We build vacuum chambers for ion beam etching and coating of 200 mm wafers. We need a gridded RF ion beam source to mount inside them, 40 a year.

1. The beam must be at least 200 mm across where it leaves the source.
2. Ion energy is set anywhere from 100 to 1,000 eV. At 1,000 eV we need 700 mA of argon ions.
3. Our generator gives 2 kW at 2 MHz. Its matching unit tunes loads of 3 to 6 µH and connects by two forked straps for M14 studs and an M6 earth strap. Its housing covers these live points.
4. The grid supplies come on two SHV cables.
5. It runs on argon, oxygen or nitrogen, 5 to 50 sccm, from a 1/4 inch face-seal fitting. The chamber stays below 0.5 mTorr.
6. Cooling water is 2 l/min at 4 bar, through hoses for 6.35 mm tube ends. It may warm by 20 K at most.
7. The source mounts on an outward-facing CF200 port with a bore of 195 mm and up to 55 mm from its face to the inside of the wall. The source enters through the chamber door. The port joint is made up from the air side.
8. Inside the chamber there is room for 460 mm in diameter, ending 400 mm from the port's face in use and 600 mm while the source is put in or serviced.
9. Two people lift it in: 60 kg at most.
10. No rubber may seal air from vacuum. No zinc, paint or grease in the vacuum. It must stand baking at 120 °C.
11. Grids and discharge chamber must come out from the front for cleaning, with the air-side connections left alone. One person handles the grid assembly: 15 kg at most.
12. Deposits must not flake onto the wafer, and the surface facing it must come off for cleaning.

The designer's answer:

**What the numbers ask for**

1. I design for 1,200 V on the screen grid and -180 V on the accelerator, which leaves room above 1,000 eV. The grids then hold 1,380 V between them.
2. A beam of 200 mm cannot come from anything that passes a 195 mm bore. The body must stay inside, and only a neck can go out through the port.
3. Lifted by two handles, a source of about 51 kg puts 51 × 9.81 / 2 = 250 N on each.

**Getting a 410 mm body onto a 195 mm port**

4. A fixed CF200 flange is 254 across and would not pass the bore from inside. So a 190 mm neck passes with 2.5 all round, and a separate flange goes on from the air side with twelve M6 screws. The shroud's rear edge is 60 from the sealing face, which clears a 55 mm deep port.
5. All connections sit on a feedthrough plate at the neck's end. The flange's 152 bore passes over the outermost of them, the strap nuts, which reach a radius of 72.3.
6. A silver-plated metal C-ring seals flange to plate. An O-ring would be easier to seat, but the brief forbids rubber there.

**Plasma in quartz, coil in vacuum**

7. The coil could stand in air behind a quartz wall. The 250 mm cup's base alone would then carry 0.1 MPa × 49,100 mm² = 4.9 kN. With vacuum on both sides the quartz carries only its springs, and a 5 mm wall is enough.
8. The coil is 3.5 turns of 6.35 × 0.9 copper tube on a 270 mm circle. Wheeler's formula gives about 5 µH in free air; I estimate 3.5 µH in place. With 2.5 turns it would be 2.8 µH even in free air, below the matching range. The half turn brings the two ends down on opposite sides, each to its own feedthrough.
9. The tube runs in one length from water end to water end, so no water joint lies in the vacuum.
10. At an estimated 26 A, the coil has 44 Ω × 26 × 1.41 = 1.6 kV peak across it. Each feedthrough ceramic has 23 mm free between its metal ends.

**A grid gap that heat must not close**

11. The grids are 0.5 mm molybdenum, 0.9 apart: 1,380 / 0.9 = 1.5 kV/mm. Graphite would also stand the heat, but oxygen burns it.
12. A flat sheet can buckle either way when hot and close the gap. Both grids are dished 9.7 toward the plasma, so the hotter screen moves away from the accelerator. I estimate that the centre gap opens to 1.4 at full power.
13. The holes are 1.5 in the screen and 1.0 in the accelerator, at 1.9 pitch, about 12,100 in each. The dish would aim the outermost beamlets 9° inward. Offset accelerator holes take out about half.
14. Balls spanning from grid to grid would be simpler, but would put the full voltage over a very short ceramic surface. Instead 16 alumina balls press each grid on its own support ring and pass through clear holes in the other grid. Radial slots let the rims grow.
15. Eight M4 screws pull the stack together through alumina bushes and three disc springs each, with about 170 N per screw. The springs keep the load nearly constant as the parts warm.

**Gas that must not strike before the cup**

16. The cup sits near screen voltage and the gas inlet at earth. In an open ceramic tube the gas could strike. Thirteen mesh screens split the isolator into 12 steps: 1,200 / 12 = 100 V each, or about 105 V with the plasma's own potential. Argon needs at least 137 V.
17. The isolator's foot seals on the inlet with an O-ring, between process gas and vacuum only. A water ring round the inlet cools it.

**Heat out, grids out**

18. The cup radiates to a black-coated steel liner with four turns of water tube brazed inside. Coil, inlet ring and liner are joined in series by plastic hoses, because the coil is live. If all 2 kW reaches the water it warms by 2,000 / (0.033 × 4,190) = 14 K.
19. The grids, their supports, the optics plate and the cover form one unit on eight M4 screws. Leaf springs carry the grid voltages, so no wire is undone.
20. Six spring fingers hold the cup against the screen support. A retainer catches it when the optics are out.

**Making 40 a year**

No metal piece earns a mould or die at this volume.

- Shroud and liner: 304L sheet, laser cut, rolled and seam welded. Holes stay away from the seam.
- Cover, spacer and lid: laser cut. The cover is bead-blasted so that deposits cling. So are the handles and the optics plate, whose bore lies open behind the cover: polished, they would hold deposits less well. The plate's seats and threads are masked for it.
- Rings and plates: turned, then drilled. The grid supports are stress-relieved and ground, since their flatness sets the gap.
- Grids: spun hot, relieved as a clamped pair, then drilled and milled in one set-up. Holes made before forming would move.
- Neck and posts: sawn stock. Coil, liner tube, leads and handles: bent, with straights between the bends.
- Alumina: pressed or extruded, fired, ground where it seals or seats. No threads in ceramic.
- Quartz cup: worked on a glass lathe, with a rounded corner.
- Springs: nickel alloy 625 strip, cut and formed.
- Bought: balls, mesh discs, disc springs, C-ring, O-ring, SHV feedthroughs, screws and nuts. Screws and nuts that service opens in the vacuum are silver-plated against galling.

**Assembly**

1. Braze coil to feedthroughs, tube to liner, foot to isolator.
2. Weld water ring, inlet and neck to the feedthrough plate, and the back plate to the neck.
3. Weld in the SHV feedthroughs and fit the grid leads while their set screws can be reached.
4. Weld in liner and coil; leak test.
5. Fit isolator, posts and coil combs.
6. Fit spacer with fingers and contacts, then cup and retainer.
7. Screw on shroud and front frame.
8. Stack the optics on a jig, add the cover with its handles, lift the unit in and screw it down.
9. At the chamber, pass the neck through the port; fit gasket, C-ring and flange from outside.

**Check against the brief**

1. Beam 200 mm: met, 220 at the grids and about 215 at the source's front. It still converges by about 4.5° at the edge, so the profile at the wafer is to be tested.
2. Energy and current: the insulation is laid out for 1,200 V, to be tested. At 1,000 eV and a 1.4 gap, space charge allows 8.65×10⁻⁹ × 1,180^1.5 × 1.77 / 4.17 per hole, or 1.8 A in all. Whether 2 kW yields 700 mA is to be tested. At 100 eV the limit is far lower: 280 V in place of 1,180 gives about 0.2 A. The brief sets no current there; whether the beam runs steadily is to be tested.
3. Matching: 3.5 µH estimated, to be tested. M14 and M6 studs: met.
4. SHV: met, two jacks.
5. Gas: fitting met; flow range at that chamber pressure to be tested.
6. Water: 14 K of the 20 allowed, met at 2 l/min. Tube ends: met, all 6.35. About 10 m of 4.55 bore takes some 1.5 bar; hoses and bends add to it, so the flow is to be tested.
7. Port: met, nearly 5 mm left behind the body at the deepest port.
8. Room: met, 416 of 460 over the shroud screws and 360 of 400 to the handles. Putting it in takes 525 of 600: its whole length of 470, tube ends included, must first stand clear of a 55 mm deep port.
9. Mass: 51 kg against 60, met. Lifting it in: missed. On its side the source must also be held at the rear, because both handles are at its front. Before release it needs a support that carries the whole source, front and rear, whenever it sits in the port without its flange, tried there with the full weight. The model doesn't have it. To be worked out from the chamber's drawings: what the support stands on, how it keeps the neck central with 2.5 all round, and how it comes out once the flange is on.
10. Seals and materials: met. Only metal and ceramic part air from vacuum, the brass strap nuts with their zinc sit in air, the liner's black coat is ceramic, and silver on the threads stands in for grease. Baking: met, 150 °C, limited by the isolator's O-ring. That ring also runs at an estimated 125 °C at full power.
11. Service from the front: met. Optics estimated at 12.5 kg, where 15 may be handled, to be weighed.
12. Flaking: the cover comes off by eight screws; adhesion is to be tested, above all on the handles and the bore behind the cover, which are bead-blasted like the cover.

Trade-offs I accept: coil and liner are welded in, so a new coil is factory work. Coated balls and an eroded accelerator grid are replaced in service. Gasket and C-ring are used once.

design.py (build123d, millimetres) builds the pieces and their assembly, and ends with product, the parts list, where each made piece names the folder of its shop programs. Its other words: joins: how the copies of a body hold; order: each copy with the way it comes from, and how far; stands: false if it is held, hung or bolted down; mounted: what a wall, door or bench holds; part_of: the larger machine; yearly: how many are made in a year; spec: the ratings, loads, sizes and flows of such a product; tolerances: datums, sizes and fits that matter, by piece. Part 1 of 2:

FILE: design.py
from math import cos, hypot, radians, sin, sqrt, tan

from build123d import *


# Gridded RF ion beam source, 22 cm. The beam leaves along +z of the pieces; each ..._Z counts from the shroud's rear edge.
# Supplies, neutralizer and matching unit are separate; the RF is interlocked with that unit's terminal cover and with the water flow

CLEAR = {4: 4.5, 5: 5.5, 6: 6.6}  # clearance holes
STATIONS = 8  # screws in each ring on shroud, cover and optics
BETWEEN = 180 / STATIONS

# Shroud, cover and handles
BODY_D, BODY_L = 410, 260
SHROUD_L = 256
SHROUD_T = 1.5
SEAM_ANGLE, SEAM_GAP = 315, 0.2  # TIG seam
SHROUD_VENTS, SHROUD_VENT_D, SHROUD_VENT_Z = 4, 5, 36
INNER_D = BODY_D - 2 * SHROUD_T - 0.6  # the rings that the shroud is screwed to
COVER_T, OPENING_D = 3, 264
COVER_SCREW_R, MOUNT_SCREW_R, MOUNT_BORE_D = 153, 190, 8
HANDLE_D, HANDLE_SPAN, HANDLE_H, HANDLE_BEND, HANDLE_Y = 10, 106, 40, 15, 176
HANDLE_TAP, HANDLE_HEAD_ROOM = 11, 10  # the handles are screwed to the cover alone and come off with it

# Back plate
BACK_Z, BACK_T = 6, 12
RIM_TAP = 10  # depth for the shroud screws
PUMP_HOLES, PUMP_D, PUMP_R = 72, 3, 140  # too narrow and deep for plasma to pass

# Mount: the neck goes out through the chamber's port, and the flange is screwed to its end from the air side
FLANGE_Z = -60  # the sealing face, toward the body; for a port of up to 55 from its face to the inside of the wall
NECK_D, NECK_T, NECK_SEAT = 190, 3, 2  # vacuum inside and out
BASE_T, BASE_SCREW_COUNT, BASE_SCREW_R, BASE_TAP = 18, 12, 83, 11.5  # feedthrough plate; its blind holes lie on the air side of the seal
FLANGE_BORE, FLANGE_REGISTER = 152, 4
C_RING_W, C_RING_T, C_SEAT_D, C_SEAT_H = 2.4, 0.25, 184, 1.9  # the seal lies in the register's corner, under a step of the plate
CF_D, CF_T, CF_BOLTS, CF_BOLT_D, CF_BOLT_R = 254, 24.5, 24, 8.4, 115.9  # CF200 (10 inch) flange
CF_WALL_R, CF_TIP_R, CF_TIP, CF_FLOOR, CF_SLOPE = 111.1, 108.45, 0.65, 1.2, 20  # CF200 knife edge
CHANNEL_R, CHANNEL_W, CHANNEL_H, LID_W, LID_T = 30, 10, 5, 15, 2  # water ring round the gas inlet
TUBE_D, TUBE_T, TUBE_HOLE_D, TUBE_END_Z = 6.35, 0.9, 6.7, -170  # 1/4 inch tube for compression fittings, long enough to cut back
EARTH_X, EARTH_Y, EARTH_L, EARTH_FOOT_D, EARTH_FOOT_T, EARTH_NUT_T = -48, 32, 20, 7.5, 0.8, 5.2  # M6 stud for earth and RF return

# Water-cooled liner; it takes up what the cup radiates
LINER_D, LINER_T, LINER_L, LINER_SEAT = 400, 1.5, 179, 1
LINER_PITCH, LINER_TURNS, LINER_TUBE_Z = 36, 4, 42
LINER_PORT_X, LINER_PORT_Y, LINER_RISER_X, LINER_ANGLE = 55, 26, 152, 90
LINER_RELIEF_D, LINER_RELIEF_ANGLE = 16, 2.5  # holes where the tube's straight ends would touch
TREPAN_D, TREPAN_W, TREPAN_H = 13, 4, 2  # leaves the plate a thin lip to weld the tube to

# Ion optics
GRID_D, GRID_T, GRID_GAP, BEAM_D = 312, 0.5, 0.9, 220
DISH_D, DISH_R = 232, 700  # toward the plasma, so that heat opens the gap, by 0.5 at full power
SCREEN_HOLE_D, ACCEL_HOLE_D, SCREEN_PITCH = 1.5, 1, 1.9  # hexagonal pattern
STEER = 0.12  # the outermost accelerator holes lie so far inside the dish's radius, which halves the beam's convergence
ACCEL_PITCH = SCREEN_PITCH * (1 - (GRID_T + GRID_GAP) / DISH_R - 2 * STEER / BEAM_D)
DRAWN_EVERY = 4  # all beam holes are drilled; every fourth of every fourth row is drawn
STACK_R, STACK_CLEAR_D = 145, 10  # circle of the balls and stack screws
JIG_R, JIG_D = 152, 3  # pins of the stacking jig
BALL_D, BALL_PASS_D, BALL_RECESS_H = 6, 8, 1  # the recess shades each grid ball and leaves 3 of creepage over it
PRESS_SLOT_W, SLOT_TRAVEL = 2.5, 2  # radial seats let the rims grow
CLOSE_POCKET_D, FREE_POCKET_D = 6.02, 6.3  # the screen's balls locate it; the accelerator's only press
DOWELS, DOWEL_R, DOWEL_D, DOWEL_L, DOWEL_OUT, DOWEL_RELIEF_H = 4, 137, 3, 6, 1.5, 3  # they key the accelerator grid to its own support
DOWEL_HOLE_D, DOWEL_SLOT_W = 2.98, 3.04
SUPPORT_SEAT_D, SUPPORT_SEAT_H = 5, 2
SUPPORT_T, SCREEN_SUPPORT_D, SCREEN_BORE, ACCEL_SUPPORT_D, ACCEL_BORE = 6, 324, 236, 358, 262
PLATE_D, PLATE_T, PLATE_RIM_T, PLATE_HUB_D, PLATE_CHAMFER = 405, 16, 6, 322, 1.5
LIP_BORE, LIP_T, LIP_H = 252, 2.5, 7.5  # the rim round the beam; it shades the support balls from sputtered metal
NUT_WELL_D, NUT_WELL_H, MOUNT_BORE_H, SINK_D = 17, 12.5, 3, 9.4
BUSH_D, BUSH_L, BUSH_HEAD_D, BUSH_HEAD_T, BUSH_BORE, BUSH_HOLE_D = 7.6, 3.5, 14, 3, 4.4, 8
STACK_HOLE_D = 9.5  # the insulators slide in these as the hot screen support grows
FRAME_T, FRAME_BORE = 12, 366
GUIDES, GUIDE_R, GUIDE_D, GUIDE_L, GUIDE_HOLE_D = 3, 193, 10, 36, 10.4
GUIDE_SEAT_D, GUIDE_SEAT_L, GUIDE_TIGHT = 8, 5.5, 0.04
GUIDE_LAND, GUIDE_NECK_D, GUIDE_NECK_ZS, GUIDE_TIP_D, GUIDE_CONE = 6, 8, (9, 23), 6, 5

# Discharge chamber: the fingers press its mouth on the screen support, or its rim on the retainer while the optics are out
CUP_D, CUP_T, CUP_L, CUP_CORNER, CUP_HOLE_D, CUP_SINK_D = 250, 5, 124, 15, 9, 12
CUP_RIM_D, CUP_RIM_T, CUP_RIM_AT = 280, 5, 102
GROOVE_R, TONGUE_R = 5, 4  # alignment groove in the rim, and the spacer's tongue in it
BAFFLE_D, BAFFLE_T, LEGS, LEG_D, LEG_L, LEG_R = 50, 3, 3, 8, 8, 18
SPACER_D, SPACER_BORE, SPACER_T, SPACER_Z = 390, 282, 8, 200
SPACER_SLOT_W, SPACER_TRAVEL = 8.4, 3  # radial slots: the hot spacer grows without bending the posts
RETAINER_D, RETAINER_BORE, RETAINER_T, RETAINER_H, RETAINER_SCREW_R = 306, 260, 3, 8, 147
FINGERS, FINGER_R, FINGER_PRESS = 6, 164, 0.2
POSTS, POST_W, POST_R, POST_TAP = 4, 16, 172, 14

# RF coil and its feedthroughs
COIL_R, COIL_PITCH, COIL_TURNS, COIL_Z = 135, 16, 3.5, 118  # 4.8 uH free, 3.5 in place
COIL_BEND, COIL_CROSS_Z, RF_X, RF_Y = 16, 55, 22, -56
COMB_T, COMB_L, COMB_HEEL, NOTCHES, NOTCH_W, COMB_SCREW_PITCH = 6, 68, 6, 4, 7, 34
COMB_TIP_R = 127  # the tips guide the cup onto the isolator
SLEEVE_D, SLEEVE_L, SLEEVE_BORE, SLEEVE_SOCKET, WELD_LIP, WELD_LIP_T = 22, 24, 18, 5, 2, 1
RF_CERAMIC_D, RF_CERAMIC_BORE, RF_CERAMIC_L = 20, 12, 32
SKIRT_T, SKIRT_LAP, SKIRT_FREE, SKIRT_BORE = 0.5, 4, 3, 19.3  # only this thin skirt of the terminal grips the ceramic
TERMINAL_HEX_AT, TERMINAL_HEX_AF, TERMINAL_HEX_L = 5, 17, 6  # held while the nuts are tightened
TERMINAL_D, TERMINAL_PITCH, STRAP_NUT_AT, STRAP_NUT_T = 14, 1.5, 15, 7  # the RF strap's fork goes between the nuts, at 6 N m
TERMINAL_L, TERMINAL_NOSE_D, TERMINAL_NOSE_L = 34, 8.5, 3
BRAZE_GAP = 0.1  # on the diameter

# Gas inlet and isolator
SEAL_D, SEAL_PITCH, SEAL_BORE, SEAL_BEAD_D, SEAL_BEAD_H, SEAL_BEAD_R = 14.29, 1.411, 4.6, 7.85, 0.4, 0.8  # face seal 1/4 male
SEAL_NOSE_D, SEAL_NOSE_L, SEAL_HEX_AT, SEAL_HEX_AF, SEAL_HEX_L = 12.2, 4.8, 15.7, 16, 8  # face seal 1/4 male
INLET_Z, INLET_L, INLET_D, INLET_COLLAR_D, INLET_COLLAR_T = -115, 91, 19, 26, 2  # its hexagon stands clear of the flange
GLAND_D, GLAND_PITCH, GLAND_THREAD, GLAND_AF, GLAND_L, GLAND_LIP, GLAND_BORE = 22, 1.5, 12, 27, 20, 3, 16  # M22 x 1.5
ORING_BORE, ORING_CORD, ORING_SEAT = 10, 2, 1.5
FOOT_D, FOOT_T, FOOT_SOCKET_D, FOOT_SOCKET_L, SPIGOT_D, SPIGOT_L = 20, 6, 15.7, 6, 8, 4
ISOLATOR_D, ISOLATOR_L, ISOLATOR_BORE = 14, 113, 9.25
TIP_D, TIP_L, TIP_BORE, TIP_END_D, TIP_CONE = 8, 14, 2.5, 4.5, 4
STAGES, STAGE_D, STAGE_BORE, STAGE_L, STAGE_PLAY = 12, 9, 6, 8.5, 0.2  # screens split the voltage into steps of 105 V, too low to strike at any pressure
MESH_T, MESH_HOLE_D, MESH_HOLE_R = 0.2, 1.5, 2

# Grid leads
SHV_R, SHV_D, SHV_CERAMIC_D, SHV_CERAMIC_ZS, PIN_D, PIN_L = 58, 12.6, 7, (-6, 36), 2.4, 99  # weldable feedthrough
JACK_D, JACK_L, JACK_BORE, JACK_DEPTH, JACK_LUG_AT, JACK_PIN_D, JACK_PIN_L = 9.6, 22, 8.3, 18, 17, 1.3, 16  # SHV jack, IEC 60498
COUPLER_D, COUPLER_L, COUPLER_Z, SET_SCREW_L = 12, 20, 20, 4
LEAD_D, LEAD_R, LEAD_BEND, LEAD_Z, LEAD_CROSS_Z, LEAD_END_Z, LEAD_THREAD = 4, 170, 10, 31, 70, 218, 30
LEAD_SLEEVE_D, LEAD_SLEEVE_L = 7, 114
LEAF_T, LEAF_BEND, LEAF_HEEL, LEAF_TAIL = 0.5, 2, 6, 4
CONTACT_PITCH = 28  # a second insulated screw, so far behind the lead, keeps each contact's aim

# Fasteners
NUT_T, SUNK_HEAD_D = 4.2, 8.96  # DIN 980 M4, ISO 10642 M4
SUNK_BY = (SINK_D - SUNK_HEAD_D) / 2
SHOULDER_D, SHOULDER_L, SHOULDER_THREAD, SHOULDER_HEAD_D, SHOULDER_HEAD_T = 8, 10, 11, 13, 5.5  # ISO 7379 M6
SCREW_VENT_D = 1
DISC_T, DISC_STACK = 0.4, 3  # disc springs, stacked face to face
DISC_D, DISC_BORE, DISC_H = 8, 4.2, 0.48  # DIN 2093 A 8, 0.6 high when free; half a turn of the nut gives a stack 170 N
POST_DISC_D, POST_DISC_BORE, POST_DISC_H = 16, 8.2, (SHOULDER_L - SPACER_T) / DISC_STACK  # DIN 2093 C 16, 0.9 high when free, 125 N

# Levels
BACK_FRONT_Z = BACK_Z + BACK_T
LINER_Z = BACK_FRONT_Z - LINER_SEAT
BASE_Z = FLANGE_Z - FLANGE_REGISTER
BASE_FRONT_Z = BASE_Z + BASE_T
NECK_Z = BASE_FRONT_Z - NECK_SEAT
NECK_L = BACK_Z + NECK_SEAT - NECK_Z
SLEEVE_Z = BASE_FRONT_Z - SLEEVE_L
COVER_Z = BODY_L - COVER_T
PLATE_Z = COVER_Z - PLATE_T
FRAME_Z = COVER_Z - PLATE_RIM_T - FRAME_T
SUPPORT_BALL_RISE = sqrt(BALL_D**2 - SUPPORT_SEAT_D**2) / 2
GRID_BALL_RISE = sqrt(BALL_D**2 - PRESS_SLOT_W**2) / 2
BALL_POCKET_H = GRID_BALL_RISE + BALL_D / 2 - GRID_GAP - GRID_T
ACCEL_SUPPORT_Z = PLATE_Z - 2 * SUPPORT_BALL_RISE - SUPPORT_T
ACCEL_Z = ACCEL_SUPPORT_Z - GRID_T
SCREEN_Z = ACCEL_Z - GRID_GAP - GRID_T
SCREEN_SUPPORT_Z = SCREEN_Z - SUPPORT_T
STACK_WASHER_Z = COVER_Z - NUT_WELL_H + BUSH_HEAD_T
SPACER_FRONT_Z = SPACER_Z + SPACER_T
CUP_Z = SCREEN_SUPPORT_Z - CUP_L
CONTACT_Z = SPACER_FRONT_Z + BUSH_HEAD_T
LEAD_NUT_Z = SPACER_Z - BUSH_HEAD_T - NUT_T
TERMINAL_Z = SLEEVE_Z + SLEEVE_SOCKET - RF_CERAMIC_L
FOOT_Z = INLET_Z + INLET_L
ISOLATOR_Z = FOOT_Z + FOOT_T
STAGE_PITCH = STAGE_L + MESH_T
POST_L = SPACER_Z - BACK_FRONT_Z
SHROUD_SCREW_ZS = (BACK_Z + BACK_T / 2, FRAME_Z + FRAME_T / 2)
COMB_SCREW_ZS = [COIL_Z + NOTCHES * COIL_PITCH / 2 + side * COMB_SCREW_PITCH / 2 for side in (-1, 1)]

# Leaf springs, all bent further than they sit: width, places of the screws, reach from the first, rise, slope
FINGER = (20, [0], 33, CUP_Z + CUP_RIM_AT - SPACER_Z + LEAF_T + FINGER_PRESS, 15)
SCREEN_CONTACT = (8, [0, -CONTACT_PITCH], 38, SCREEN_SUPPORT_Z - CONTACT_Z, 30)
ACCEL_CONTACT = (8, [0, -CONTACT_PITCH], 38, ACCEL_SUPPORT_Z - CONTACT_Z, 40)
CONTACT_TURNS = (116, 92)  # screen and accelerator, from the radius


def angles(count, start=0):
    return [start + 360 * i / count for i in range(count)]


def circle(radius, count, start=0):
    return [(radius * cos(radians(a)), radius * sin(radians(a))) for a in angles(count, start)]


# Patterns
FLIP = Rot(X=180)
COVER_SCREWS = circle(COVER_SCREW_R, STATIONS, BETWEEN)
MOUNT_SCREWS = circle(MOUNT_SCREW_R, STATIONS)
HANDLE_FEET = [(x * HANDLE_SPAN / 2, y * HANDLE_Y) for y in (1, -1) for x in (y, -y)]
STACK_SCREWS = circle(STACK_R, STATIONS)
SUPPORT_BALLS = circle(STACK_R, STATIONS, BETWEEN)
SCREEN_BALLS = circle(STACK_R, 2 * STATIONS, BETWEEN / 3)
ACCEL_BALLS = circle(STACK_R, 2 * STATIONS, -BETWEEN / 3)
GRID_DOWELS = circle(DOWEL_R, DOWELS, BETWEEN)
JIG_PINS = circle(JIG_R, 2, 90 + BETWEEN / 2)
GUIDE_PINS = circle(GUIDE_R, GUIDES, 1.5 * BETWEEN)
BASE_SCREWS = circle(BASE_SCREW_R, BASE_SCREW_COUNT)
RETAINER_SCREWS = circle(RETAINER_SCREW_R, FINGERS)
FINGER_SCREWS = circle(FINGER_R, FINGERS, 180 / FINGERS)
POST_ANGLES = angles(POSTS, 180 / POSTS)
POST_PLACES = [Rot(Z=a) * Pos(POST_R, (POST_W + COMB_T) / 2) for a in POST_ANGLES]
POST_SCREWS = [(p.position.X, p.position.Y) for p in POST_PLACES]
RF_PORTS = [(RF_X, RF_Y), (-RF_X, RF_Y)]
SHV_PORTS = circle(SHV_R, 2)
LEAD_POSTS = circle(LEAD_R, 2)
CONTACT_PLACES = [Rot(Z=a) * Pos(LEAD_R, 0) * Rot(Z=turn) for a, turn in zip(angles(2), CONTACT_TURNS)]
CONTACT_SCREWS = [tuple((p * Pos(-CONTACT_PITCH, 0)).position)[:2] for p in CONTACT_PLACES]
CONTACT_STUDS = LEAD_POSTS + CONTACT_SCREWS
WATER_PORTS = circle(CHANNEL_R, 2, 90)
LINER_PORTS = [tuple(Vector(LINER_PORT_X, side * LINER_PORT_Y).rotate(Axis.Z, LINER_ANGLE))[:2] for side in (-1, 1)]


def spokes(points, z=0):
    """A place at each point, with its x pointing away from the axis."""
    return [Plane((x, y, z), x_dir=(x, y, 0), z_dir=(0, 0, 1)).location for x, y in points]


def radial(radius, z, count=STATIONS, start=BETWEEN):
    """Places on a cylinder, with their z pointing outward."""
    return [Rot(Z=a) * Pos(radius, 0, z) * Rot(Y=90) for a in angles(count, start)]


def level(points, z):
    return [Pos(x, y, z) for x, y in points]


def beam_holes(pitch, every=1):
    count = int(BEAM_D / SCREEN_PITCH / every)
    steps = [every * i for i in range(-count, count + 1)]
    lattice = [(i + j / 2, j * sqrt(3) / 2) for j in steps for i in steps]
    return [(u * pitch, v * pitch) for u, v in lattice if hypot(u, v) * SCREEN_PITCH <= BEAM_D / 2]


def dish_z(radius):
    return sqrt(DISH_R**2 - (DISH_D / 2) ** 2) - sqrt(DISH_R**2 - radius**2)


def ring(outside, bore, height):
    with BuildPart() as blank:
        with BuildSketch():
            Circle(outside / 2)
            Circle(bore / 2, mode=Mode.SUBTRACT)
        extrude(amount=height)
    return blank.part


def rod(diameter, height):
    with BuildPart() as blank:
        with BuildSketch():
            Circle(diameter / 2)
        extrude(amount=height)
    return blank.part


def hexagon(across_flats, height):
    with BuildPart() as blank:
        with BuildSketch():
            RegularPolygon(across_flats / 2, 6, major_radius=False)
        extrude(amount=height)
    return blank.part


def turned(profile):
    with BuildPart() as blank:
        with BuildSketch(Plane.XZ):
            Polygon(*profile, align=None)
        revolve(axis=Axis.Z)
    return blank.part


def band(radius, width, bottom, top):
    return [(radius - width / 2, bottom), (radius + width / 2, bottom), (radius + width / 2, top), (radius - width / 2, top)]


def rolled(diameter, thickness, length):
    with BuildPart() as shell:
        with BuildSketch():
            Circle(diameter / 2)
            Circle(diameter / 2 - thickness, mode=Mode.SUBTRACT)
            with PolarLocations(diameter / 2, 1, SEAM_ANGLE):
                Rectangle(4 * thickness, SEAM_GAP, mode=Mode.SUBTRACT)
        extrude(amount=length)
    return shell.part


def wound(radius, pitch, turns, z, legs):
    """One length of tube, so that no water joint lies in the vacuum."""
    paths = [Wire(FilletPolyline(leg, radius=COIL_BEND).edges()) for leg in legs]
    half_turn = Helix(pitch, pitch / 2, radius)
    paths += [Pos(Z=z + i * pitch / 2) * Rot(Z=180 * i) * half_turn for i in range(round(2 * turns))]
    with BuildPart() as coil:
        for path in paths:
            with BuildSketch(Plane(path @ 1, x_dir=(1, 0, 0), z_dir=(0, 1, 0))):
                Circle(TUBE_D / 2)
                Circle(TUBE_D / 2 - TUBE_T, mode=Mode.SUBTRACT)
            sweep(path=path, is_frenet=isinstance(path, Edge))
    return coil.part


# ---------------------------------------------------------------- Body

def make_shroud():
    with BuildPart() as shroud:
        add(rolled(BODY_D, SHROUD_T, SHROUD_L))
        for z in SHROUD_SCREW_ZS:
            with Locations(radial(BODY_D / 2, z)):
                Hole(CLEAR[5] / 2, 2 * SHROUD_T)
        with Locations(radial(BODY_D / 2, SHROUD_VENT_Z, SHROUD_VENTS, 0)):
            Hole(SHROUD_VENT_D / 2, 2 * SHROUD_T)
    return shroud.part


NECK_BORE = NECK_D - 2 * NECK_T
BACK_GROOVES = [
    band(NECK_BORE / 2, 2 * NECK_T + 0.4, 0, NECK_SEAT),
    band((LINER_D - LINER_T) / 2, LINER_T + 0.6, BACK_T - LINER_SEAT, BACK_T),
]
BACK_HOLES = {"post screws": (CLEAR[6], POST_SCREWS), "pumping holes": (PUMP_D, circle(PUMP_R, PUMP_HOLES))}


def make_back_plate():
    with BuildPart() as plate:
        add(ring(INNER_D, NECK_BORE, BACK_T))
        for groove in BACK_GROOVES:
            add(turned(groove), mode=Mode.SUBTRACT)
        for diameter, points in BACK_HOLES.values():
            with Locations(points):
                Hole(diameter / 2)
        with Locations(radial(INNER_D / 2, BACK_T / 2)):
            Hole(5 / 2, RIM_TAP)  # M5
    return plate.part


BASE_SPIGOT_D = NECK_BORE - 0.4
WATER_GROOVES = {"lid seat": (LID_W + 0.4, 0, LID_T), "water ring": (CHANNEL_W, LID_T, LID_T + CHANNEL_H)}
BASE_HOLES = {
    "gas inlet": (INLET_D + 0.2, [(0, 0)]),
    "RF feedthroughs": (SLEEVE_D + 0.2, RF_PORTS),
    "grid feedthroughs": (SHV_D + 0.2, SHV_PORTS),
    "liner tube": (TUBE_HOLE_D, LINER_PORTS),
}


def make_feedthrough_plate():
    with BuildPart() as plate:
        add([rod(C_SEAT_D, C_SEAT_H), rod(BASE_SPIGOT_D, BASE_T)])
        with Locations((0, 0, C_SEAT_H)):
            add(rod(NECK_D, BASE_T - C_SEAT_H - NECK_SEAT))
        for groove in WATER_GROOVES.values():
            add(turned(band(CHANNEL_R, *groove)), mode=Mode.SUBTRACT)
        for diameter, points in BASE_HOLES.values():
            with Locations(points):
                Hole(diameter / 2)
        with Locations(level(LINER_PORTS, BASE_T)):
            add(ring(TREPAN_D + TREPAN_W, TREPAN_D - TREPAN_W, -TREPAN_H), mode=Mode.SUBTRACT)
        with Locations(BASE_SCREWS):
            Hole(6 / 2, BASE_TAP)  # M6
    return plate.part


CF_RECESS = [
    (NECK_D / 2 - 1, -1), (CF_WALL_R, -1), (CF_WALL_R, CF_TIP + (CF_WALL_R - CF_TIP_R) * tan(radians(CF_SLOPE))),
    (CF_TIP_R, CF_TIP), (CF_TIP_R - 0.2, CF_FLOOR), (NECK_D / 2 - 1, CF_FLOOR),
]
CF_HOLES = circle(CF_BOLT_R, CF_BOLTS, 180 / CF_BOLTS)
REGISTER_D = NECK_D + 0.3


def make_flange():
    with BuildPart() as flange:
        add(ring(CF_D, FLANGE_BORE, CF_T))
        Hole(REGISTER_D / 2, FLANGE_REGISTER)
        add(turned(CF_RECESS), mode=Mode.SUBTRACT)
        for diameter, points in ((CF_BOLT_D, CF_HOLES), (CLEAR[6], BASE_SCREWS)):
            with Locations(points):
                Hole(diameter / 2)
    return flange.part


def make_neck():
    return ring(NECK_D, NECK_BORE, NECK_L)


def make_channel_lid():
    with BuildPart() as lid:
        add(ring(2 * CHANNEL_R + LID_W, 2 * CHANNEL_R - LID_W, LID_T))
        with Locations(WATER_PORTS):
            Hole(TUBE_HOLE_D / 2)
    return lid.part


WATER_TUBE_L = BASE_Z + LID_T - TUBE_END_Z


def make_water_tube():
    return ring(TUBE_D, TUBE_D - 2 * TUBE_T, WATER_TUBE_L)


LINER_TUBE_R = LINER_D / 2 - LINER_T - (TUBE_D + BRAZE_GAP) / 2
LINER_TUBE_TOP = LINER_TUBE_Z + LINER_TURNS * LINER_PITCH
LINER_RELIEFS = [(-LINER_RELIEF_ANGLE, LINER_TUBE_Z - LINER_Z), (LINER_RELIEF_ANGLE, LINER_TUBE_TOP - LINER_Z)]


def make_liner():
    with BuildPart() as liner:
        add(rolled(LINER_D, LINER_T, LINER_L))
        for angle, z in LINER_RELIEFS:
            with Locations(radial(LINER_D / 2, z, 1, angle)):
                Hole(LINER_RELIEF_D / 2, 2 * LINER_T)
    return liner.part


def liner_leg(y, z, riser=()):
    corners = [(LINER_PORT_X, TUBE_END_Z), (LINER_PORT_X, LINER_TUBE_Z), *riser, (LINER_TUBE_R, z)]
    return [(x, y, height) for x, height in corners] + [(LINER_TUBE_R, 0, z)]


LINER_LEGS = [
    liner_leg(-LINER_PORT_Y, LINER_TUBE_Z),
    liner_leg(LINER_PORT_Y, LINER_TUBE_TOP, [(LINER_RISER_X, LINER_TUBE_Z), (LINER_RISER_X, LINER_TUBE_TOP)]),
]


def make_liner_tube():
    return wound(LINER_TUBE_R, LINER_PITCH, LINER_TURNS, LINER_TUBE_Z, LINER_LEGS)


def make_front_frame():
    with BuildPart() as frame:
        add(ring(INNER_D, FRAME_BORE, FRAME_T))
        with Locations(MOUNT_SCREWS):
            Hole(4 / 2)  # M4
        with Locations(GUIDE_PINS):
            Hole(GUIDE_HOLE_D / 2)
        with Locations(radial(INNER_D / 2, FRAME_T / 2)):
            Hole(5 / 2, RIM_TAP)  # M5
    return frame.part


def make_post():
    with BuildPart() as post:
        with BuildSketch():
            Rectangle(POST_W, POST_W)
        extrude(amount=POST_L)
        with Locations((0, 0, 0), (0, 0, POST_L)):
            Hole(6 / 2, POST_TAP)  # M6
        with Locations([Pos(Z=z - BACK_FRONT_Z) * Rot(X=90) for z in COMB_SCREW_ZS]):
            Hole(4 / 2)  # M4
    return post.part


# ---------------------------------------------------------------- Ion optics

COVER_HOLES = [(CLEAR[6], COVER_SCREWS), (MOUNT_BORE_D, MOUNT_SCREWS), (CLEAR[5], HANDLE_FEET)]


def make_sputter_cover():
    with BuildPart() as cover:
        add(ring(BODY_D, OPENING_D, COVER_T))
        for diameter, points in COVER_HOLES:
            with Locations(points):
                Hole(diameter / 2)
    return cover.part


HANDLE_TOP = HANDLE_H - HANDLE_D / 2
HANDLE_PATH = [(-HANDLE_SPAN / 2, 0, 0), (-HANDLE_SPAN / 2, 0, HANDLE_TOP), (HANDLE_SPAN / 2, 0, HANDLE_TOP), (HANDLE_SPAN / 2, 0, 0)]


def make_handle():
    with BuildPart() as handle:
        with BuildLine():
            FilletPolyline(HANDLE_PATH, radius=HANDLE_BEND)
        with BuildSketch(Plane(HANDLE_PATH[0])):
            Circle(HANDLE_D / 2)
        sweep()
        with Locations(HANDLE_PATH[0], HANDLE_PATH[-1]):
            Hole(5 / 2, HANDLE_TAP)  # M5
    return handle.part


PLATE_RIM_AT = PLATE_T - PLATE_RIM_T
PLATE_INSIDE = [(LIP_BORE / 2, -LIP_H), (OPENING_D / 2, PLATE_T)]
PLATE_OUTSIDE = [
    (LIP_BORE / 2 + LIP_T, -LIP_H), (LIP_BORE / 2 + LIP_T, -LIP_H / 2), (LIP_BORE / 2 + LIP_T + LIP_H / 2, 0), (PLATE_HUB_D / 2, 0),
    (PLATE_HUB_D / 2, PLATE_RIM_AT), (PLATE_D / 2 - PLATE_CHAMFER, PLATE_RIM_AT), (PLATE_D / 2, PLATE_RIM_AT + PLATE_CHAMFER), (PLATE_D / 2, PLATE_T),
]


def make_optics_plate():
    with BuildPart() as plate:
        add(turned(PLATE_OUTSIDE + PLATE_INSIDE[::-1]))
        with Locations(level(STACK_SCREWS, PLATE_T)):
            CounterBoreHole(STACK_HOLE_D / 2, NUT_WELL_D / 2, NUT_WELL_H)
        with Locations(level(MOUNT_SCREWS, PLATE_T)):
            CounterBoreHole(CLEAR[4] / 2, MOUNT_BORE_D / 2, MOUNT_BORE_H)
        with Locations(COVER_SCREWS):
            Hole(6 / 2)  # M6
        for diameter, points in ((HANDLE_HEAD_ROOM, HANDLE_FEET), (GUIDE_SEAT_D, GUIDE_PINS)):
            with Locations(points):
                Hole(diameter / 2)
        with BuildSketch():
            with Locations(spokes(SUPPORT_BALLS)):
                SlotCenterToCenter(SLOT_TRAVEL, SUPPORT_SEAT_D)
        extrude(amount=SUPPORT_SEAT_H, mode=Mode.SUBTRACT)
    return plate.part


GUIDE_PROFILE = [
    (GUIDE_SEAT_D / 2 - 0.3, -GUIDE_SEAT_L), ((GUIDE_SEAT_D + GUIDE_TIGHT) / 2, 0.6 - GUIDE_SEAT_L), ((GUIDE_SEAT_D + GUIDE_TIGHT) / 2, 0),
    (GUIDE_D / 2, 0), (GUIDE_D / 2, GUIDE_LAND), *[(GUIDE_NECK_D / 2, z) for z in GUIDE_NECK_ZS],
    (GUIDE_D / 2, GUIDE_NECK_ZS[1]), (GUIDE_D / 2, GUIDE_L - GUIDE_CONE), (GUIDE_TIP_D / 2, GUIDE_L),
]


def make_guide_pin():
    """Leads the optics in, hooks behind the frame if they slide out unscrewed, and is their foot on the bench."""
    return turned([(0, -GUIDE_SEAT_L), *GUIDE_PROFILE, (0, GUIDE_L)])


def make_accelerator_support():
    """Both grids are located from this ring: its own by the dowels, the screen by the balls in its pockets."""
    with BuildPart() as support:
        add(ring(ACCEL_SUPPORT_D, ACCEL_BORE, SUPPORT_T))
        for diameter, points in ((STACK_CLEAR_D, STACK_SCREWS), (SUPPORT_SEAT_D, SUPPORT_BALLS), (JIG_D, JIG_PINS), (DOWEL_HOLE_D, GRID_DOWELS)):
            with Locations(points):
                Hole(diameter / 2)
        with Locations([p * FLIP for p in level(SCREEN_BALLS, 0)]):
            CounterBoreHole(CLOSE_POCKET_D / 2, BALL_PASS_D / 2, BALL_RECESS_H, BALL_POCKET_H)
    return support.part


def make_screen_support():
    with BuildPart() as support:
        add(ring(SCREEN_SUPPORT_D, SCREEN_BORE, SUPPORT_T))
        with Locations(JIG_PINS):
            Hole(JIG_D / 2)
        with Locations([p * FLIP for p in level(STACK_SCREWS, 0)]):
            CounterSinkHole(4 / 2, SINK_D / 2, counter_sink_angle=90)  # M4; the screws stand fast as studs
        with Locations(level(GRID_DOWELS, SUPPORT_T)):
            Hole(BALL_PASS_D / 2, DOWEL_RELIEF_H)
        with Locations(level(ACCEL_BALLS, SUPPORT_T)):
            CounterBoreHole(FREE_POCKET_D / 2, BALL_PASS_D / 2, BALL_RECESS_H, BALL_POCKET_H)
    return support.part


# Each grid's beam holes, their pitch, what passes through its rim untouched, and its radial seats
SCREEN_GRID = (SCREEN_HOLE_D, SCREEN_PITCH, ACCEL_BALLS + GRID_DOWELS, [(PRESS_SLOT_W, SCREEN_BALLS)])
ACCEL_GRID = (ACCEL_HOLE_D, ACCEL_PITCH, SCREEN_BALLS, [(PRESS_SLOT_W, ACCEL_BALLS), (DOWEL_SLOT_W, GRID_DOWELS)])


def grid(hole_d, pitch, passing, seats):
    """Its own balls press it on its support and the other grid's pass through, so that no ball touches both grids."""
    with BuildPart() as sheet:
        with BuildSketch(Plane.XZ):
            with BuildLine():
                for z in (0, GRID_T):
                    RadiusArc((0, z + dish_z(0)), (DISH_D / 2, z), -DISH_R)
                Polyline((DISH_D / 2, 0), (GRID_D / 2, 0), (GRID_D / 2, GRID_T), (DISH_D / 2, GRID_T))
                Line((0, dish_z(0)), (0, GRID_T + dish_z(0)))
            make_face()
        revolve(axis=Axis.Z)
        with BuildSketch():
            for diameter, points in ((STACK_CLEAR_D, STACK_SCREWS), (BALL_PASS_D, passing), (JIG_D, JIG_PINS)):
                with Locations(points):
                    Circle(diameter / 2)
            for width, points in seats:
                with Locations(spokes(points)):
                    SlotCenterToCenter(SLOT_TRAVEL, width)
        extrude(amount=GRID_T, mode=Mode.SUBTRACT)
        with Locations(beam_holes(pitch, DRAWN_EVERY)):
            Hole(hole_d / 2, GRID_T - dish_z(0))
    return sheet.part


def make_screen_grid():
    return grid(*SCREEN_GRID)


def make_accelerator_grid():
    return grid(*ACCEL_GRID)


def make_insulator():
    with BuildPart() as bush:
        add(ring(BUSH_HEAD_D, BUSH_BORE, BUSH_HEAD_T))
        add(ring(BUSH_D, BUSH_BORE, -BUSH_L))
    return bush.part


# ---------------------------------------------------------------- Discharge chamber

def make_discharge_chamber():
    with BuildPart() as cup:
        add(rod(CUP_D, CUP_L))
        fillet(cup.edges().sort_by(Axis.Z)[0], CUP_CORNER)
        offset(amount=-CUP_T, openings=cup.faces().sort_by(Axis.Z)[-1])
        with Locations((0, 0, CUP_RIM_AT)):
            add(ring(CUP_RIM_D, CUP_D - CUP_T, CUP_RIM_T))
        with Locations((CUP_RIM_D / 2, 0)):
            Hole(GROOVE_R)
        with Locations(FLIP):
            CounterSinkHole(CUP_HOLE_D / 2, CUP_SINK_D / 2, counter_sink_angle=90)
    return cup.part


def make_baffle():
    return rod(BAFFLE_D, BAFFLE_T)


def make_baffle_leg():
    return rod(LEG_D, LEG_L)


def make_chamber_spacer():
    with BuildPart() as spacer:
        add(ring(SPACER_D, SPACER_BORE, SPACER_T))
        with Locations((SPACER_BORE / 2, 0)):
            add(rod(2 * TONGUE_R, SPACER_T))
        with BuildSketch():
            with Locations(spokes(POST_SCREWS)):
                SlotCenterToCenter(SPACER_TRAVEL, SPACER_SLOT_W)
        extrude(amount=SPACER_T, mode=Mode.SUBTRACT)
        with Locations(CONTACT_STUDS):
            Hole(BUSH_HOLE_D / 2)
        with Locations(RETAINER_SCREWS + FINGER_SCREWS):
            Hole(4 / 2)  # M4
    return spacer.part


def make_chamber_retainer():
    with BuildPart() as retainer:
        add(ring(RETAINER_D, RETAINER_BORE, RETAINER_T))
        add(ring(RETAINER_BORE + 2 * RETAINER_T, RETAINER_BORE, RETAINER_H))
        with Locations(RETAINER_SCREWS):
            Hole(CLEAR[4] / 2)
    return retainer.part


def leaf_path(screws, reach, rise, slope):
    """Corners of a leaf's middle line: heel, foot of the ramp, crest, tail."""
    a = radians(slope)
    crest = rise - LEAF_T / 2 + (LEAF_BEND + LEAF_T / 2) * (1 / cos(a) - 1)
    foot = reach - (crest - LEAF_T / 2) / tan(a)
    return [(min(screws) - LEAF_HEEL, LEAF_T / 2), (foot, LEAF_T / 2), (reach, crest), (reach + LEAF_TAIL * cos(a), crest - LEAF_TAIL * sin(a))]


def leaf(width, screws, reach, rise, slope):
    with BuildPart() as spring:
        with BuildSketch(Plane.XZ):
            with BuildLine():
                FilletPolyline(leaf_path(screws, reach, rise, slope), radius=LEAF_BEND + LEAF_T / 2)
            trace(line_width=LEAF_T)
        extrude(amount=width / 2, both=True)
        with Locations([(x, 0) for x in screws]):
            Hole(CLEAR[4] / 2)
    return spring.part


def make_spring_finger():
    return leaf(*FINGER)


def make_screen_contact():
    return leaf(*SCREEN_CONTACT)


def make_accelerator_contact():
    return leaf(*ACCEL_CONTACT)


# ---------------------------------------------------------------- RF circuit

def coil_leg(side, z):
    """From the water connection through the feedthrough to an end of the winding."""
    port, edge = side * RF_X, side * COIL_R
    return [(port, RF_Y, TUBE_END_Z), (port, RF_Y, COIL_CROSS_Z), (edge, RF_Y, COIL_CROSS_Z), (edge, RF_Y, z), (edge, 0, z)]


COIL_LEGS = [coil_leg(1, COIL_Z), coil_leg(-1, COIL_Z + COIL_TURNS * COIL_PITCH)]


def make_rf_coil():
    return wound(COIL_R, COIL_PITCH, COIL_TURNS, COIL_Z, COIL_LEGS)


def make_coil_comb():
    """Its slots let each comb follow the coil's pitch."""
    with BuildPart() as comb:
        with BuildSketch():
            with Locations((COMB_TIP_R - POST_R, 0)):
                RectangleRounded(POST_R + COMB_HEEL - COMB_TIP_R, COMB_L, 2, align=(Align.MIN, Align.CENTER))
            with Locations((COMB_TIP_R - POST_R, 0)), GridLocations(0, COIL_PITCH, 1, NOTCHES):
                SlotOverall(2 * (COIL_R - COMB_TIP_R) + TUBE_D, NOTCH_W, mode=Mode.SUBTRACT)
            with GridLocations(0, COMB_SCREW_PITCH, 1, 2):
                SlotCenterToCenter(COIL_PITCH, CLEAR[4], rotation=90, mode=Mode.SUBTRACT)
        extrude(amount=COMB_T / 2, both=True)
    return comb.part


def make_rf_sleeve():
    with BuildPart() as sleeve:
        add(ring(SLEEVE_D, SLEEVE_BORE, SLEEVE_L))
        with Locations((0, 0, SLEEVE_L)):
            add(ring(SLEEVE_D + 2 * WELD_LIP, SLEEVE_BORE, WELD_LIP_T))
        Hole((RF_CERAMIC_D + BRAZE_GAP) / 2, SLEEVE_SOCKET)
    return sleeve.part


def make_rf_insulator():
    return ring(RF_CERAMIC_D, RF_CERAMIC_BORE, RF_CERAMIC_L)


SKIRT_D = RF_CERAMIC_D + BRAZE_GAP + 2 * SKIRT_T


def make_rf_terminal():
    with BuildPart() as terminal:
        add(rod(SKIRT_D, TERMINAL_HEX_AT))
        add(ring(SKIRT_D, RF_CERAMIC_D + BRAZE_GAP, -SKIRT_LAP))
        add(hexagon(TERMINAL_HEX_AF, TERMINAL_HEX_AT + TERMINAL_HEX_L))
        add(rod(TERMINAL_D, TERMINAL_L - TERMINAL_NOSE_L))  # M14 x 1.5
        add(rod(TERMINAL_NOSE_D, TERMINAL_L))
        Hole(SKIRT_BORE / 2, SKIRT_FREE)
        Hole((TUBE_D + BRAZE_GAP) / 2)
    return terminal.part


# ---------------------------------------------------------------- Gas line

INLET_COLLAR_AT = BASE_FRONT_Z - INLET_Z
ORING_SEAT_D = ORING_BORE + 2 * ORING_CORD


def make_gas_inlet():
    with BuildPart() as inlet:
        with Locations((0, 0, SEAL_BEAD_R)):
            Torus(SEAL_BEAD_D / 2, SEAL_BEAD_R)
        for diameter, start, end in (
            (SEAL_NOSE_D, SEAL_BEAD_H, SEAL_HEX_AT),
            (SEAL_D, SEAL_NOSE_L, SEAL_HEX_AT),  # 9/16-18
            (INLET_D, SEAL_HEX_AT + SEAL_HEX_L, INLET_L),
            (INLET_COLLAR_D, INLET_COLLAR_AT, INLET_COLLAR_AT + INLET_COLLAR_T),
            (GLAND_D, INLET_L - GLAND_THREAD, INLET_L),
        ):
            with Locations((0, 0, start)):
                add(rod(diameter, end - start))
        with Locations((0, 0, SEAL_HEX_AT)):
            add(hexagon(SEAL_HEX_AF, SEAL_HEX_L))
        with Locations((0, 0, INLET_L)):
            CounterBoreHole(SEAL_BORE / 2, ORING_SEAT_D / 2, ORING_SEAT)
            Hole(SPIGOT_D / 2, INLET_L / 2)
    return inlet.part


def make_isolator_nut():
    with BuildPart() as nut:
        add(hexagon(GLAND_AF, GLAND_L))
        Hole(GLAND_BORE / 2)
        Hole((GLAND_D - GLAND_PITCH) / 2, GLAND_L - GLAND_LIP)
        Hole(GLAND_D / 2, GLAND_THREAD)
    return nut.part


FOOT_SPIGOT_D = SPIGOT_D - 0.1


def make_isolator_foot():
    """Brazed to the ceramic, it shuts screens and rings in: the isolator is changed as one unit."""
    with BuildPart() as foot:
        add([rod(FOOT_D, FOOT_T), rod(FOOT_SPIGOT_D, -SPIGOT_L)])
        add(ring(FOOT_SOCKET_D, ISOLATOR_D + BRAZE_GAP, FOOT_T + FOOT_SOCKET_L))
        Hole(SEAL_BORE / 2)
    return foot.part


def make_gas_isolator():
    with BuildPart() as isolator:
        add(rod(ISOLATOR_D, ISOLATOR_L))
        with Locations((0, 0, ISOLATOR_L)):
            add(turned([(0, 0), (TIP_D / 2, 0), (TIP_D / 2, TIP_L - TIP_CONE), (TIP_END_D / 2, TIP_L), (0, TIP_L)]))
        Hole(TIP_BORE / 2)
        Hole(ISOLATOR_BORE / 2, STAGES * STAGE_PITCH + MESH_T + STAGE_PLAY)
    return isolator.part


def make_isolator_ring():
    return ring(STAGE_D, STAGE_BORE, STAGE_L)


# ---------------------------------------------------------------- Grid leads

LEAD_PATH = [(0, 0, 0), (0, 0, LEAD_CROSS_Z - LEAD_Z), (LEAD_R - SHV_R, 0, LEAD_CROSS_Z - LEAD_Z), (LEAD_R - SHV_R, 0, LEAD_END_Z - LEAD_Z)]
COUPLER_GRIPS = [(PIN_D, COUPLER_L / 4), (LEAD_D, COUPLER_L * 3 / 4)]  # what each set screw bears on, and where


def make_grid_lead():
    with BuildPart() as lead:
        with BuildLine():
            FilletPolyline(LEAD_PATH, radius=LEAD_BEND)
        with BuildSketch():
            Circle(LEAD_D / 2)
        sweep()
    return lead.part


def make_lead_sleeve():
    return ring(LEAD_SLEEVE_D, BUSH_BORE, LEAD_SLEEVE_L)


def make_lead_coupler():
    with BuildPart() as coupler:
        add(rod(COUPLER_D, COUPLER_L))
        with Locations((0, 0, COUPLER_L)):
            CounterBoreHole((PIN_D + 0.1) / 2, (LEAD_D + 0.1) / 2, COUPLER_L / 2)
        with Locations([Pos(COUPLER_D / 2, 0, z) * Rot(Y=90) for _, z in COUPLER_GRIPS]):
            Hole(3 / 2, COUPLER_D / 2)  # M3
    return coupler.part


# ---------------------------------------------------------------- Bought parts; screws are A2 stainless

def make_cap_screw(d, length):
    head, key = {4: (7, 3), 5: (8.5, 4), 6: (10, 5)}[d]
    with BuildPart() as screw:
        add(rod(head, d))
        chamfer(screw.edges().sort_by(Axis.Z)[-1], d / 10)
        add(rod(d, -length))
        with Locations((0, 0, d)):
            add(hexagon(key, -0.55 * d), mode=Mode.SUBTRACT)
    return screw.part


def make_button_screw(d, length):
    head, key = {5: (9.5, 3), 6: (10.5, 4)}[d]
    rim, crown = (head / 2, 0.08 * d), (0.65 * key, 0.55 * d)
    with BuildPart() as screw:
        with BuildSketch(Plane.XZ):
            with BuildLine():
                Polyline(crown, (0, crown[1]), (0, -length), (d / 2, -length), (d / 2, 0), (head / 2, 0), rim)
                RadiusArc(rim, crown, -d)
            make_face()
        revolve(axis=Axis.Z)
        with Locations((0, 0, crown[1])):
            add(hexagon(key, -0.33 * d), mode=Mode.SUBTRACT)
    return screw.part


def make_sunk_screw(length):
    with BuildPart() as screw:  # M4
        add(turned([(0, 0), (0, -length), (2, -length), (2, 2 - SUNK_HEAD_D / 2), (SUNK_HEAD_D / 2, 0)]))
        add(hexagon(2.5, -1.8), mode=Mode.SUBTRACT)
    return screw.part


def make_shoulder_screw():
    with BuildPart() as screw:
        add([rod(6, -SHOULDER_THREAD), rod(SHOULDER_D, SHOULDER_L)])
        with Locations((0, 0, SHOULDER_L + SHOULDER_HEAD_T)):
            add(rod(SHOULDER_HEAD_D, -SHOULDER_HEAD_T))
            add(hexagon(4, -3.3), mode=Mode.SUBTRACT)
    return screw.part


def vented(plain):
    """Drilled through, so that a blind hole pumps out."""
    with BuildPart() as screw:
        add(plain)
        Hole(SCREW_VENT_D / 2)
    return screw.part


def make_set_screw():
    with BuildPart() as screw:  # M3
        add(rod(3, -SET_SCREW_L))
        chamfer(screw.edges().sort_by(Axis.Z)[0], 0.35)
        add(hexagon(1.5, -1.5), mode=Mode.SUBTRACT)
    return screw.part


def make_nut(d, across_flats, height):
    with BuildPart() as nut:
        add(hexagon(across_flats, height))
        Hole(d / 2)
    return nut.part


def make_earth_stud():
    with BuildPart() as stud:
        add([rod(EARTH_FOOT_D, EARTH_FOOT_T), rod(6, EARTH_L)])
    return stud.part


def make_disc_spring(outside, bore, height):
    """As fitted, about its middle."""
    return turned([(outside / 2, -height / 2), (outside / 2, DISC_T - height / 2), (bore / 2, height / 2), (bore / 2, height / 2 - DISC_T)])


def make_isolator_screen():
    """A push fit in the isolator's bore, so that no gas passes round it."""
    with BuildPart() as mesh:
        add(rod(ISOLATOR_BORE, MESH_T))
        with Locations((0, 0), *circle(MESH_HOLE_R, 6)):
            Hole(MESH_HOLE_D / 2)
    return mesh.part


def make_ball():
    with BuildPart() as ball:
        Sphere(BALL_D / 2)
    return ball.part


def make_dowel():
    with BuildPart() as dowel:
        add(rod(DOWEL_D, DOWEL_L))
        chamfer(dowel.edges().filter_by(GeomType.CIRCLE), DOWEL_D / 10)
    return dowel.part


def make_c_ring():
    """As squeezed in its seat, open toward the air."""
    with BuildPart() as seal:
        with BuildSketch(Plane.XZ):
            with Locations(((NECK_D - C_RING_W) / 2, 0)):
                SlotOverall(C_RING_W, C_SEAT_H)
                SlotOverall(C_RING_W - 2 * C_RING_T, C_SEAT_H - 2 * C_RING_T, mode=Mode.SUBTRACT)
                Rectangle(C_RING_W, C_SEAT_H / 2, align=(Align.MAX, Align.CENTER), mode=Mode.SUBTRACT)
        revolve(axis=Axis.Z)
    return seal.part


def make_o_ring():
    with BuildPart() as seal:
        Torus((ORING_BORE + ORING_CORD) / 2, ORING_CORD / 2)
    return seal.part


def make_shv_shell():
    with BuildPart() as shell:
        add(rod(SHV_D, SLEEVE_L))
        with Locations((0, 0, SLEEVE_L)):
            add(rod(SHV_D + 2 * WELD_LIP, WELD_LIP_T))
        add(rod(JACK_D, -JACK_L))
        with Locations((0, 0, -JACK_LUG_AT)):
            Cylinder(1, JACK_D + 1.5, rotation=(90, 0, 0))  # bayonet lugs
        with Locations(Pos(Z=-JACK_L) * FLIP):
            CounterBoreHole(SHV_CERAMIC_D / 2, JACK_BORE / 2, JACK_DEPTH)
    return shell.part


def make_shv_insulator():
    with BuildPart() as ceramic:
        add([ring(SHV_CERAMIC_D, PIN_D, z) for z in SHV_CERAMIC_ZS])
    return ceramic.part


def make_shv_pin():
    with BuildPart() as pin:
        add([rod(PIN_D, PIN_L), rod(PIN_D, SHV_CERAMIC_ZS[0]), rod(JACK_PIN_D, -JACK_PIN_L)])
    return pin.part


# ---------------------------------------------------------------- Assembly: the source lies on its side, the beam along +x

SOURCE = Pos(Z=BODY_D / 2) * Plane.YZ.location


def at(z, x=0, y=0):
    return SOURCE * Pos(x, y, z)


def each(points, z):
    return [SOURCE * place for place in spokes(points, z)]


def stacked(points, z, height, count=1):
    """Places of disc springs, every second layer upside down."""
    return [p * Rot(X=180 * i) for i in range(count) for p in each(points, z + (i + 0.5) * height)]


if __name__ == "__main__":
    water_tube, post, comb, handle = make_water_tube(), make_post(), make_coil_comb(), make_handle()
    rf_sleeve, rf_insulator, rf_terminal = make_rf_sleeve(), make_rf_insulator(), make_rf_terminal()
    shv_shell, shv_insulator, shv_pin = make_shv_shell(), make_shv_insulator(), make_shv_pin()
    lead, lead_sleeve, coupler, insulator = make_grid_lead(), make_lead_sleeve(), make_lead_coupler(), make_insulator()

    mesh, stage_ring, leg, finger = make_isolator_screen(), make_isolator_ring(), make_baffle_leg(), make_spring_finger()
    ball, dowel, guide_pin = make_ball(), make_dowel(), make_guide_pin()
    m4x8, m4x12, m4x20, m6x30 = make_cap_screw(4, 8), make_cap_screw(4, 12), make_cap_screw(4, 20), make_cap_screw(6, 30)
    post_screw, spacer_screw, handle_screw = vented(make_cap_screw(6, 20)), vented(make_shoulder_screw()), vented(make_cap_screw(5, 12))
    shroud_screw, cover_screw = vented(make_button_screw(5, 10)), make_button_screw(6, 10)
    stack_screw, set_screw = make_sunk_screw(30), make_set_screw()
    nut, earth_nut, strap_nut = make_nut(4, 7, NUT_T), make_nut(6, 10, EARTH_NUT_T), make_nut(TERMINAL_D, 21, STRAP_NUT_T)
    washer, post_washer = make_disc_spring(DISC_D, DISC_BORE, DISC_H), make_disc_spring(POST_DISC_D, POST_DISC_BORE, POST_DISC_H)

    comb_places = [at(COIL_Z + COIL_PITCH * ((NOTCHES - 1) / 2 + a / 360)) * Rot(Z=a) * Pos(POST_R, 0) * Rot(X=90) for a in POST_ANGLES]
    comb_screws = [at(z) * Rot(Z=a) * Pos(POST_R, -COMB_T / 2) * Rot(X=90) for a in POST_ANGLES for z in COMB_SCREW_ZS]
    set_screws = [p * Pos(d / 2 + SET_SCREW_L, 0, z) * Rot(Y=90) for p in each(SHV_PORTS, COUPLER_Z) for d, z in COUPLER_GRIPS]
    shroud_screws = [SOURCE * p for z in SHROUD_SCREW_ZS for p in radial(BODY_D / 2, z)]
    screen_post, accel_post = [at(CONTACT_Z) * p for p in CONTACT_PLACES]
    earth = at(BASE_Z, EARTH_X, EARTH_Y) * FLIP

    assembly = Compound(children=[
        at(BACK_Z) * make_back_plate(),  # Back plate-1
        at(NECK_Z) * make_neck(),  # Neck-1
        at(BASE_Z) * make_feedthrough_plate(),  # Feedthrough plate-1
        at(BASE_Z + C_SEAT_H / 2) * make_c_ring(),  # Flange seal-1
        at(FLANGE_Z) * FLIP * make_flange(),  # Flange-1
        *[p * FLIP * m6x30 for p in each(BASE_SCREWS, FLANGE_Z - CF_T)],  # Flange screw
        at(BASE_Z) * make_channel_lid(),  # Channel lid-1
        *[p * water_tube for p in each(WATER_PORTS, TUBE_END_Z)],  # Water tube
        at(LINER_Z) * Rot(Z=LINER_ANGLE) * make_liner(),  # Liner-1
        at(0) * Rot(Z=LINER_ANGLE) * make_liner_tube(),  # Liner tube-1
        earth * make_earth_stud(),  # Earth stud-1
        *[earth * Pos(Z=EARTH_FOOT_T + z) * earth_nut for z in (0, EARTH_NUT_T)],  # Earth nut
        at(INLET_Z) * make_gas_inlet(),  # Gas inlet-1
        at(FOOT_Z - ORING_SEAT / 2) * make_o_ring(),  # O-ring-1
        at(FOOT_Z) * make_isolator_foot(),  # Isolator foot-1
        at(ISOLATOR_Z) * make_gas_isolator(),  # Gas isolator-1
        *[at(ISOLATOR_Z + i * STAGE_PITCH) * mesh for i in range(STAGES + 1)],  # Isolator screen
        *[at(ISOLATOR_Z + i * STAGE_PITCH + MESH_T) * stage_ring for i in range(STAGES)],  # Isolator ring
        at(ISOLATOR_Z + GLAND_LIP - GLAND_L) * make_isolator_nut(),  # Isolator nut-1
        *[p * rf_sleeve for p in each(RF_PORTS, SLEEVE_Z)],  # RF sleeve
        *[p * rf_insulator for p in each(RF_PORTS, TERMINAL_Z)],  # RF insulator
        *[p * FLIP * rf_terminal for p in each(RF_PORTS, TERMINAL_Z)],  # RF terminal
        *[p * FLIP * strap_nut for z in (0, STRAP_NUT_T) for p in each(RF_PORTS, TERMINAL_Z - STRAP_NUT_AT - z)],  # Strap nut
        at(0) * make_rf_coil(),  # RF coil-1
        *[p * shv_shell for p in each(SHV_PORTS, SLEEVE_Z)],  # Feedthrough shell
        *[p * shv_insulator for p in each(SHV_PORTS, SLEEVE_Z)],  # Feedthrough insulator
        *[p * shv_pin for p in each(SHV_PORTS, SLEEVE_Z)],  # Feedthrough pin
        *[p * coupler for p in each(SHV_PORTS, COUPLER_Z)],  # Lead coupler
        *[p * set_screw for p in set_screws],  # Set screw
        *[p * lead for p in each(SHV_PORTS, LEAD_Z)],  # Grid lead
        *[p * lead_sleeve for p in each(LEAD_POSTS, LEAD_NUT_Z - LEAD_SLEEVE_L)],  # Lead sleeve
